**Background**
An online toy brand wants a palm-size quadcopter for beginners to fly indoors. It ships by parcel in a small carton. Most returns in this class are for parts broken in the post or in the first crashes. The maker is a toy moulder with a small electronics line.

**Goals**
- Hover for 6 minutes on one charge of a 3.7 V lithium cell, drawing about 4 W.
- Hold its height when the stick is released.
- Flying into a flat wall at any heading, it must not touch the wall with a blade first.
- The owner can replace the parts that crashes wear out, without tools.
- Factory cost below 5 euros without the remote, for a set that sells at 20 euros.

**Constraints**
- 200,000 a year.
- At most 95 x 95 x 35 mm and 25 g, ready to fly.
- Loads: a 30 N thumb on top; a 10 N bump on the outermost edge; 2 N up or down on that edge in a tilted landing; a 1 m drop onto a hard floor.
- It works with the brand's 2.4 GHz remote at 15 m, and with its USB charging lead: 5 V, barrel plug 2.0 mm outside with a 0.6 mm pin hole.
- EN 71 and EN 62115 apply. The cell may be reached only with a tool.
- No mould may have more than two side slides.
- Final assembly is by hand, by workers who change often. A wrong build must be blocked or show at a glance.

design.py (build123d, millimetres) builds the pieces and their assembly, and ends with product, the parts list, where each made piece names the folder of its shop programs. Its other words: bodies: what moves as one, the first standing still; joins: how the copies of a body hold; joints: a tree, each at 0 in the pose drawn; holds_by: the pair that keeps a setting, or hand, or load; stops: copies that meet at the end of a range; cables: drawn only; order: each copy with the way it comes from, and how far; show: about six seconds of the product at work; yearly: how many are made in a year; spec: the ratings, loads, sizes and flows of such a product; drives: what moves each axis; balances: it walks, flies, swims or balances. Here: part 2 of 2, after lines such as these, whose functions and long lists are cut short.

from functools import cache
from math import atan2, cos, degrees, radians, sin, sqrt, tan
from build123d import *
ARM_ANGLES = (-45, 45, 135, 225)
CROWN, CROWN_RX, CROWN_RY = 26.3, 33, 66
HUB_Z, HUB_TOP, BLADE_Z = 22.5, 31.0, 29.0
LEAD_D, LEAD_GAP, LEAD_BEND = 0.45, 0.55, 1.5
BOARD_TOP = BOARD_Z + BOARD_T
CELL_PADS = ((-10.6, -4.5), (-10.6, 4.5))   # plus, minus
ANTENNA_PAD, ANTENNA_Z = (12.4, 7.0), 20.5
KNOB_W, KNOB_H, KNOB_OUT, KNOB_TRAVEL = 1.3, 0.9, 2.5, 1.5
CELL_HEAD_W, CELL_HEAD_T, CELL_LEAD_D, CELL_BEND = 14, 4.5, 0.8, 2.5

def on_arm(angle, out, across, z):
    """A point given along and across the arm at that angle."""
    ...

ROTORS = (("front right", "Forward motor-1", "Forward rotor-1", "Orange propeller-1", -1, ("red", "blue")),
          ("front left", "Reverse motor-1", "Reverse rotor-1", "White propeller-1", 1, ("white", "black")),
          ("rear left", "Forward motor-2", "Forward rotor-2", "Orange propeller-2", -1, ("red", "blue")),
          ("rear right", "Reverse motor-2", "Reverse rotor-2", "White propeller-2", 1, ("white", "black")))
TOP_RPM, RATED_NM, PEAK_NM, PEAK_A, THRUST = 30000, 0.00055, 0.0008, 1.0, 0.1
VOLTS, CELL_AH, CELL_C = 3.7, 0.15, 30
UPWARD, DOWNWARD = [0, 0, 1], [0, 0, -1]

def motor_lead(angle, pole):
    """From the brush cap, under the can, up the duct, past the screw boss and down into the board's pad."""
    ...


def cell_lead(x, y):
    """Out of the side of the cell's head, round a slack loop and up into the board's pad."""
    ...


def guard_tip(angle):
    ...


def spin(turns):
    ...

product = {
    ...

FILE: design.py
    "stops": [{"joint": "power", "at": end, "between": ["Switch knob-1", "Switch case-1"]} for end in (0, KNOB_TRAVEL)],
    "drives": [{"joint": name, "by": [motor, rotor], "rated": RATED_NM, "peak": PEAK_NM, "speed": 6 * TOP_RPM, "brake": False} for name, motor, rotor, *_ in ROTORS],
    "balances": True,
    # VCELL, 3.7 V: 1 A in hover, 2.3 A at full throttle, 4.05 A at most, from a cell good for 4.5 A; protection board, two AWG 26 leads to BT1.
    # VIN, 5 V, 0.15 A: the USB charging lead, through jack J1, fuse F1, suppressor D10 and diode D9 to charger U6, which feeds VCELL.
    #   U6 watches thermistor RT1 over the cell. The lead wakes U1 through Q6; U1 then keeps the motors off, and flashes the LEDs until the cell is full.
    # VBAT, 3.7 V, 4.05 A at most: VCELL through Q5, which slide switch SW1 turns on; for the motors and the four pod LEDs. OFF, with the lead out, cuts all.
    # +2V8, 30 mA: regulator U4, which holds while the cell sags, for controller U1, gyro and accelerometer U2, 2.4 GHz radio U3 and barometer U5.
    # Motors M1 to M4, 0.55 A each at full throttle: one AWG 32 lead to VBAT, one to Q1 to Q4, which U1 pulses; D1 to D4 take the flyback.
    #   U1 reads each one's shunt (R21 to R24) and holds it to 1 A; a motor that stays there for 0.3 s is jammed, and all four are cut.
    # The sensors stand on the board. The antenna is a stiff quarter-wave wire at AE1, open at its far end.
    "cables": [
        *[{"d": LEAD_D, "finish": f"{colour} plastic", "through": motor_lead(angle, pole)}
          for angle, (*_, colours) in zip(ARM_ANGLES, ROTORS) for pole, colour in zip((1, -1), colours)],
        *[{"d": CELL_LEAD_D, "finish": f"{colour} plastic", "through": cell_lead(*pad)} for pad, colour in zip(CELL_PADS, ("red", "black"))],
        {"d": LEAD_D, "finish": "grey plastic", "through": [["frame", [*ANTENNA_PAD, BOARD_TOP], UPWARD], ["frame", [*ANTENNA_PAD, ANTENNA_Z - 3], UPWARD],
                                                            ["frame", [ANTENNA_PAD[0] - 3, ANTENNA_PAD[1], ANTENNA_Z], [-1, 0, 0]],
                                                            ["frame", [-ANTENNA_PAD[0], ANTENNA_PAD[1], ANTENNA_Z], [-1, 0, 0]]]},
    ],
    "order": [
        {"put": ["Lower shell-1"]},
        {"group": "board", "steps": [
            {"put": ["Flight board-1"]},
            {"put": ["Switch case-1", "Switch knob-1"], "from": UPWARD, "travel": 8},
            {"put": ["Charging socket-1"], "from": UPWARD, "travel": 8},
            {"put": ["Barometer foam-1"], "from": UPWARD, "travel": 8},
            {"put": ["Cell pad-1"], "from": DOWNWARD, "travel": 8},
            {"put": ["Cell-1"], "from": DOWNWARD, "travel": 12},
            {"put": ["Cell bed-1"], "from": DOWNWARD, "travel": 8}]},
        # A jig holds the board by its pin holes, and the motors and the cell in their places. The motors' leads are soldered first, the cell's last,
        # with the switch off. All then go into the tray as one, until the board lies on its bosses.
        {"put": ["@board", *[part for _, motor, rotor, *_ in ROTORS for part in (motor, rotor)]], "from": UPWARD, "travel": 25},
        {"put": ["Top shell-1"], "from": UPWARD, "travel": 20},
        {"put": [f"Screw-{n}" for n in (1, 2, 3, 4)], "from": DOWNWARD, "travel": 20},
        *[{"put": [f"Guard-{n}"], "from": on_arm(angle, 1, 0, 0), "travel": 12} for n, angle in enumerate(ARM_ANGLES, 1)],
        {"put": [propeller for _, _, _, propeller, *_ in ROTORS], "from": UPWARD, "travel": 15},
    ],
    "show": [
        {"move": {"power": KNOB_TRAVEL}, "seconds": 0.5},
        {"light": True, "seconds": 0.3},
        {"move": spin((1, 1, 1, 1)), "seconds": 0.8, "steady": True},
        {"move": spin((5, 5, 5, 5)), "seconds": 1.4, "steady": True},
        {"move": spin((9, 7, 9, 7)), "seconds": 1.1, "steady": True},
        {"move": spin((11, 9, 13, 11)), "seconds": 1.1, "steady": True},
        {"move": spin((12, 10, 14, 12)), "seconds": 0.8},
        {"move": {"power": 0}, "seconds": 0.4},
    ],
    "spec": {
        "grams": 19,
        "size": [83, 83, HUB_TOP],
        "volts": VOLTS, "watts": 4, "run_hours": 0.1,         # in hover
        "work": [{"drive": "power", "by": "finger", "out": "power", "travel": KNOB_TRAVEL, "newtons": 1.5}],
        "loads": [
            *[{"on": propeller, "newtons": THRUST, "way": UPWARD} for _, _, _, propeller, *_ in ROTORS],      # full thrust
            {"on": "Guard-2", "newtons": 10, "way": on_arm(45, -1, 0, 0), "at": guard_tip(45)},             # a bump against a wall
            {"on": "Guard-1", "newtons": 2, "way": UPWARD, "at": guard_tip(-45)},                           # a tilted landing, at ten times the weight
            {"on": "Guard-3", "newtons": 2, "way": DOWNWARD, "at": guard_tip(135)},
            {"on": "Top shell-1", "newtons": 30, "way": DOWNWARD, "at": [0, 0, CROWN]},                     # a thumb
        ],
    },
}
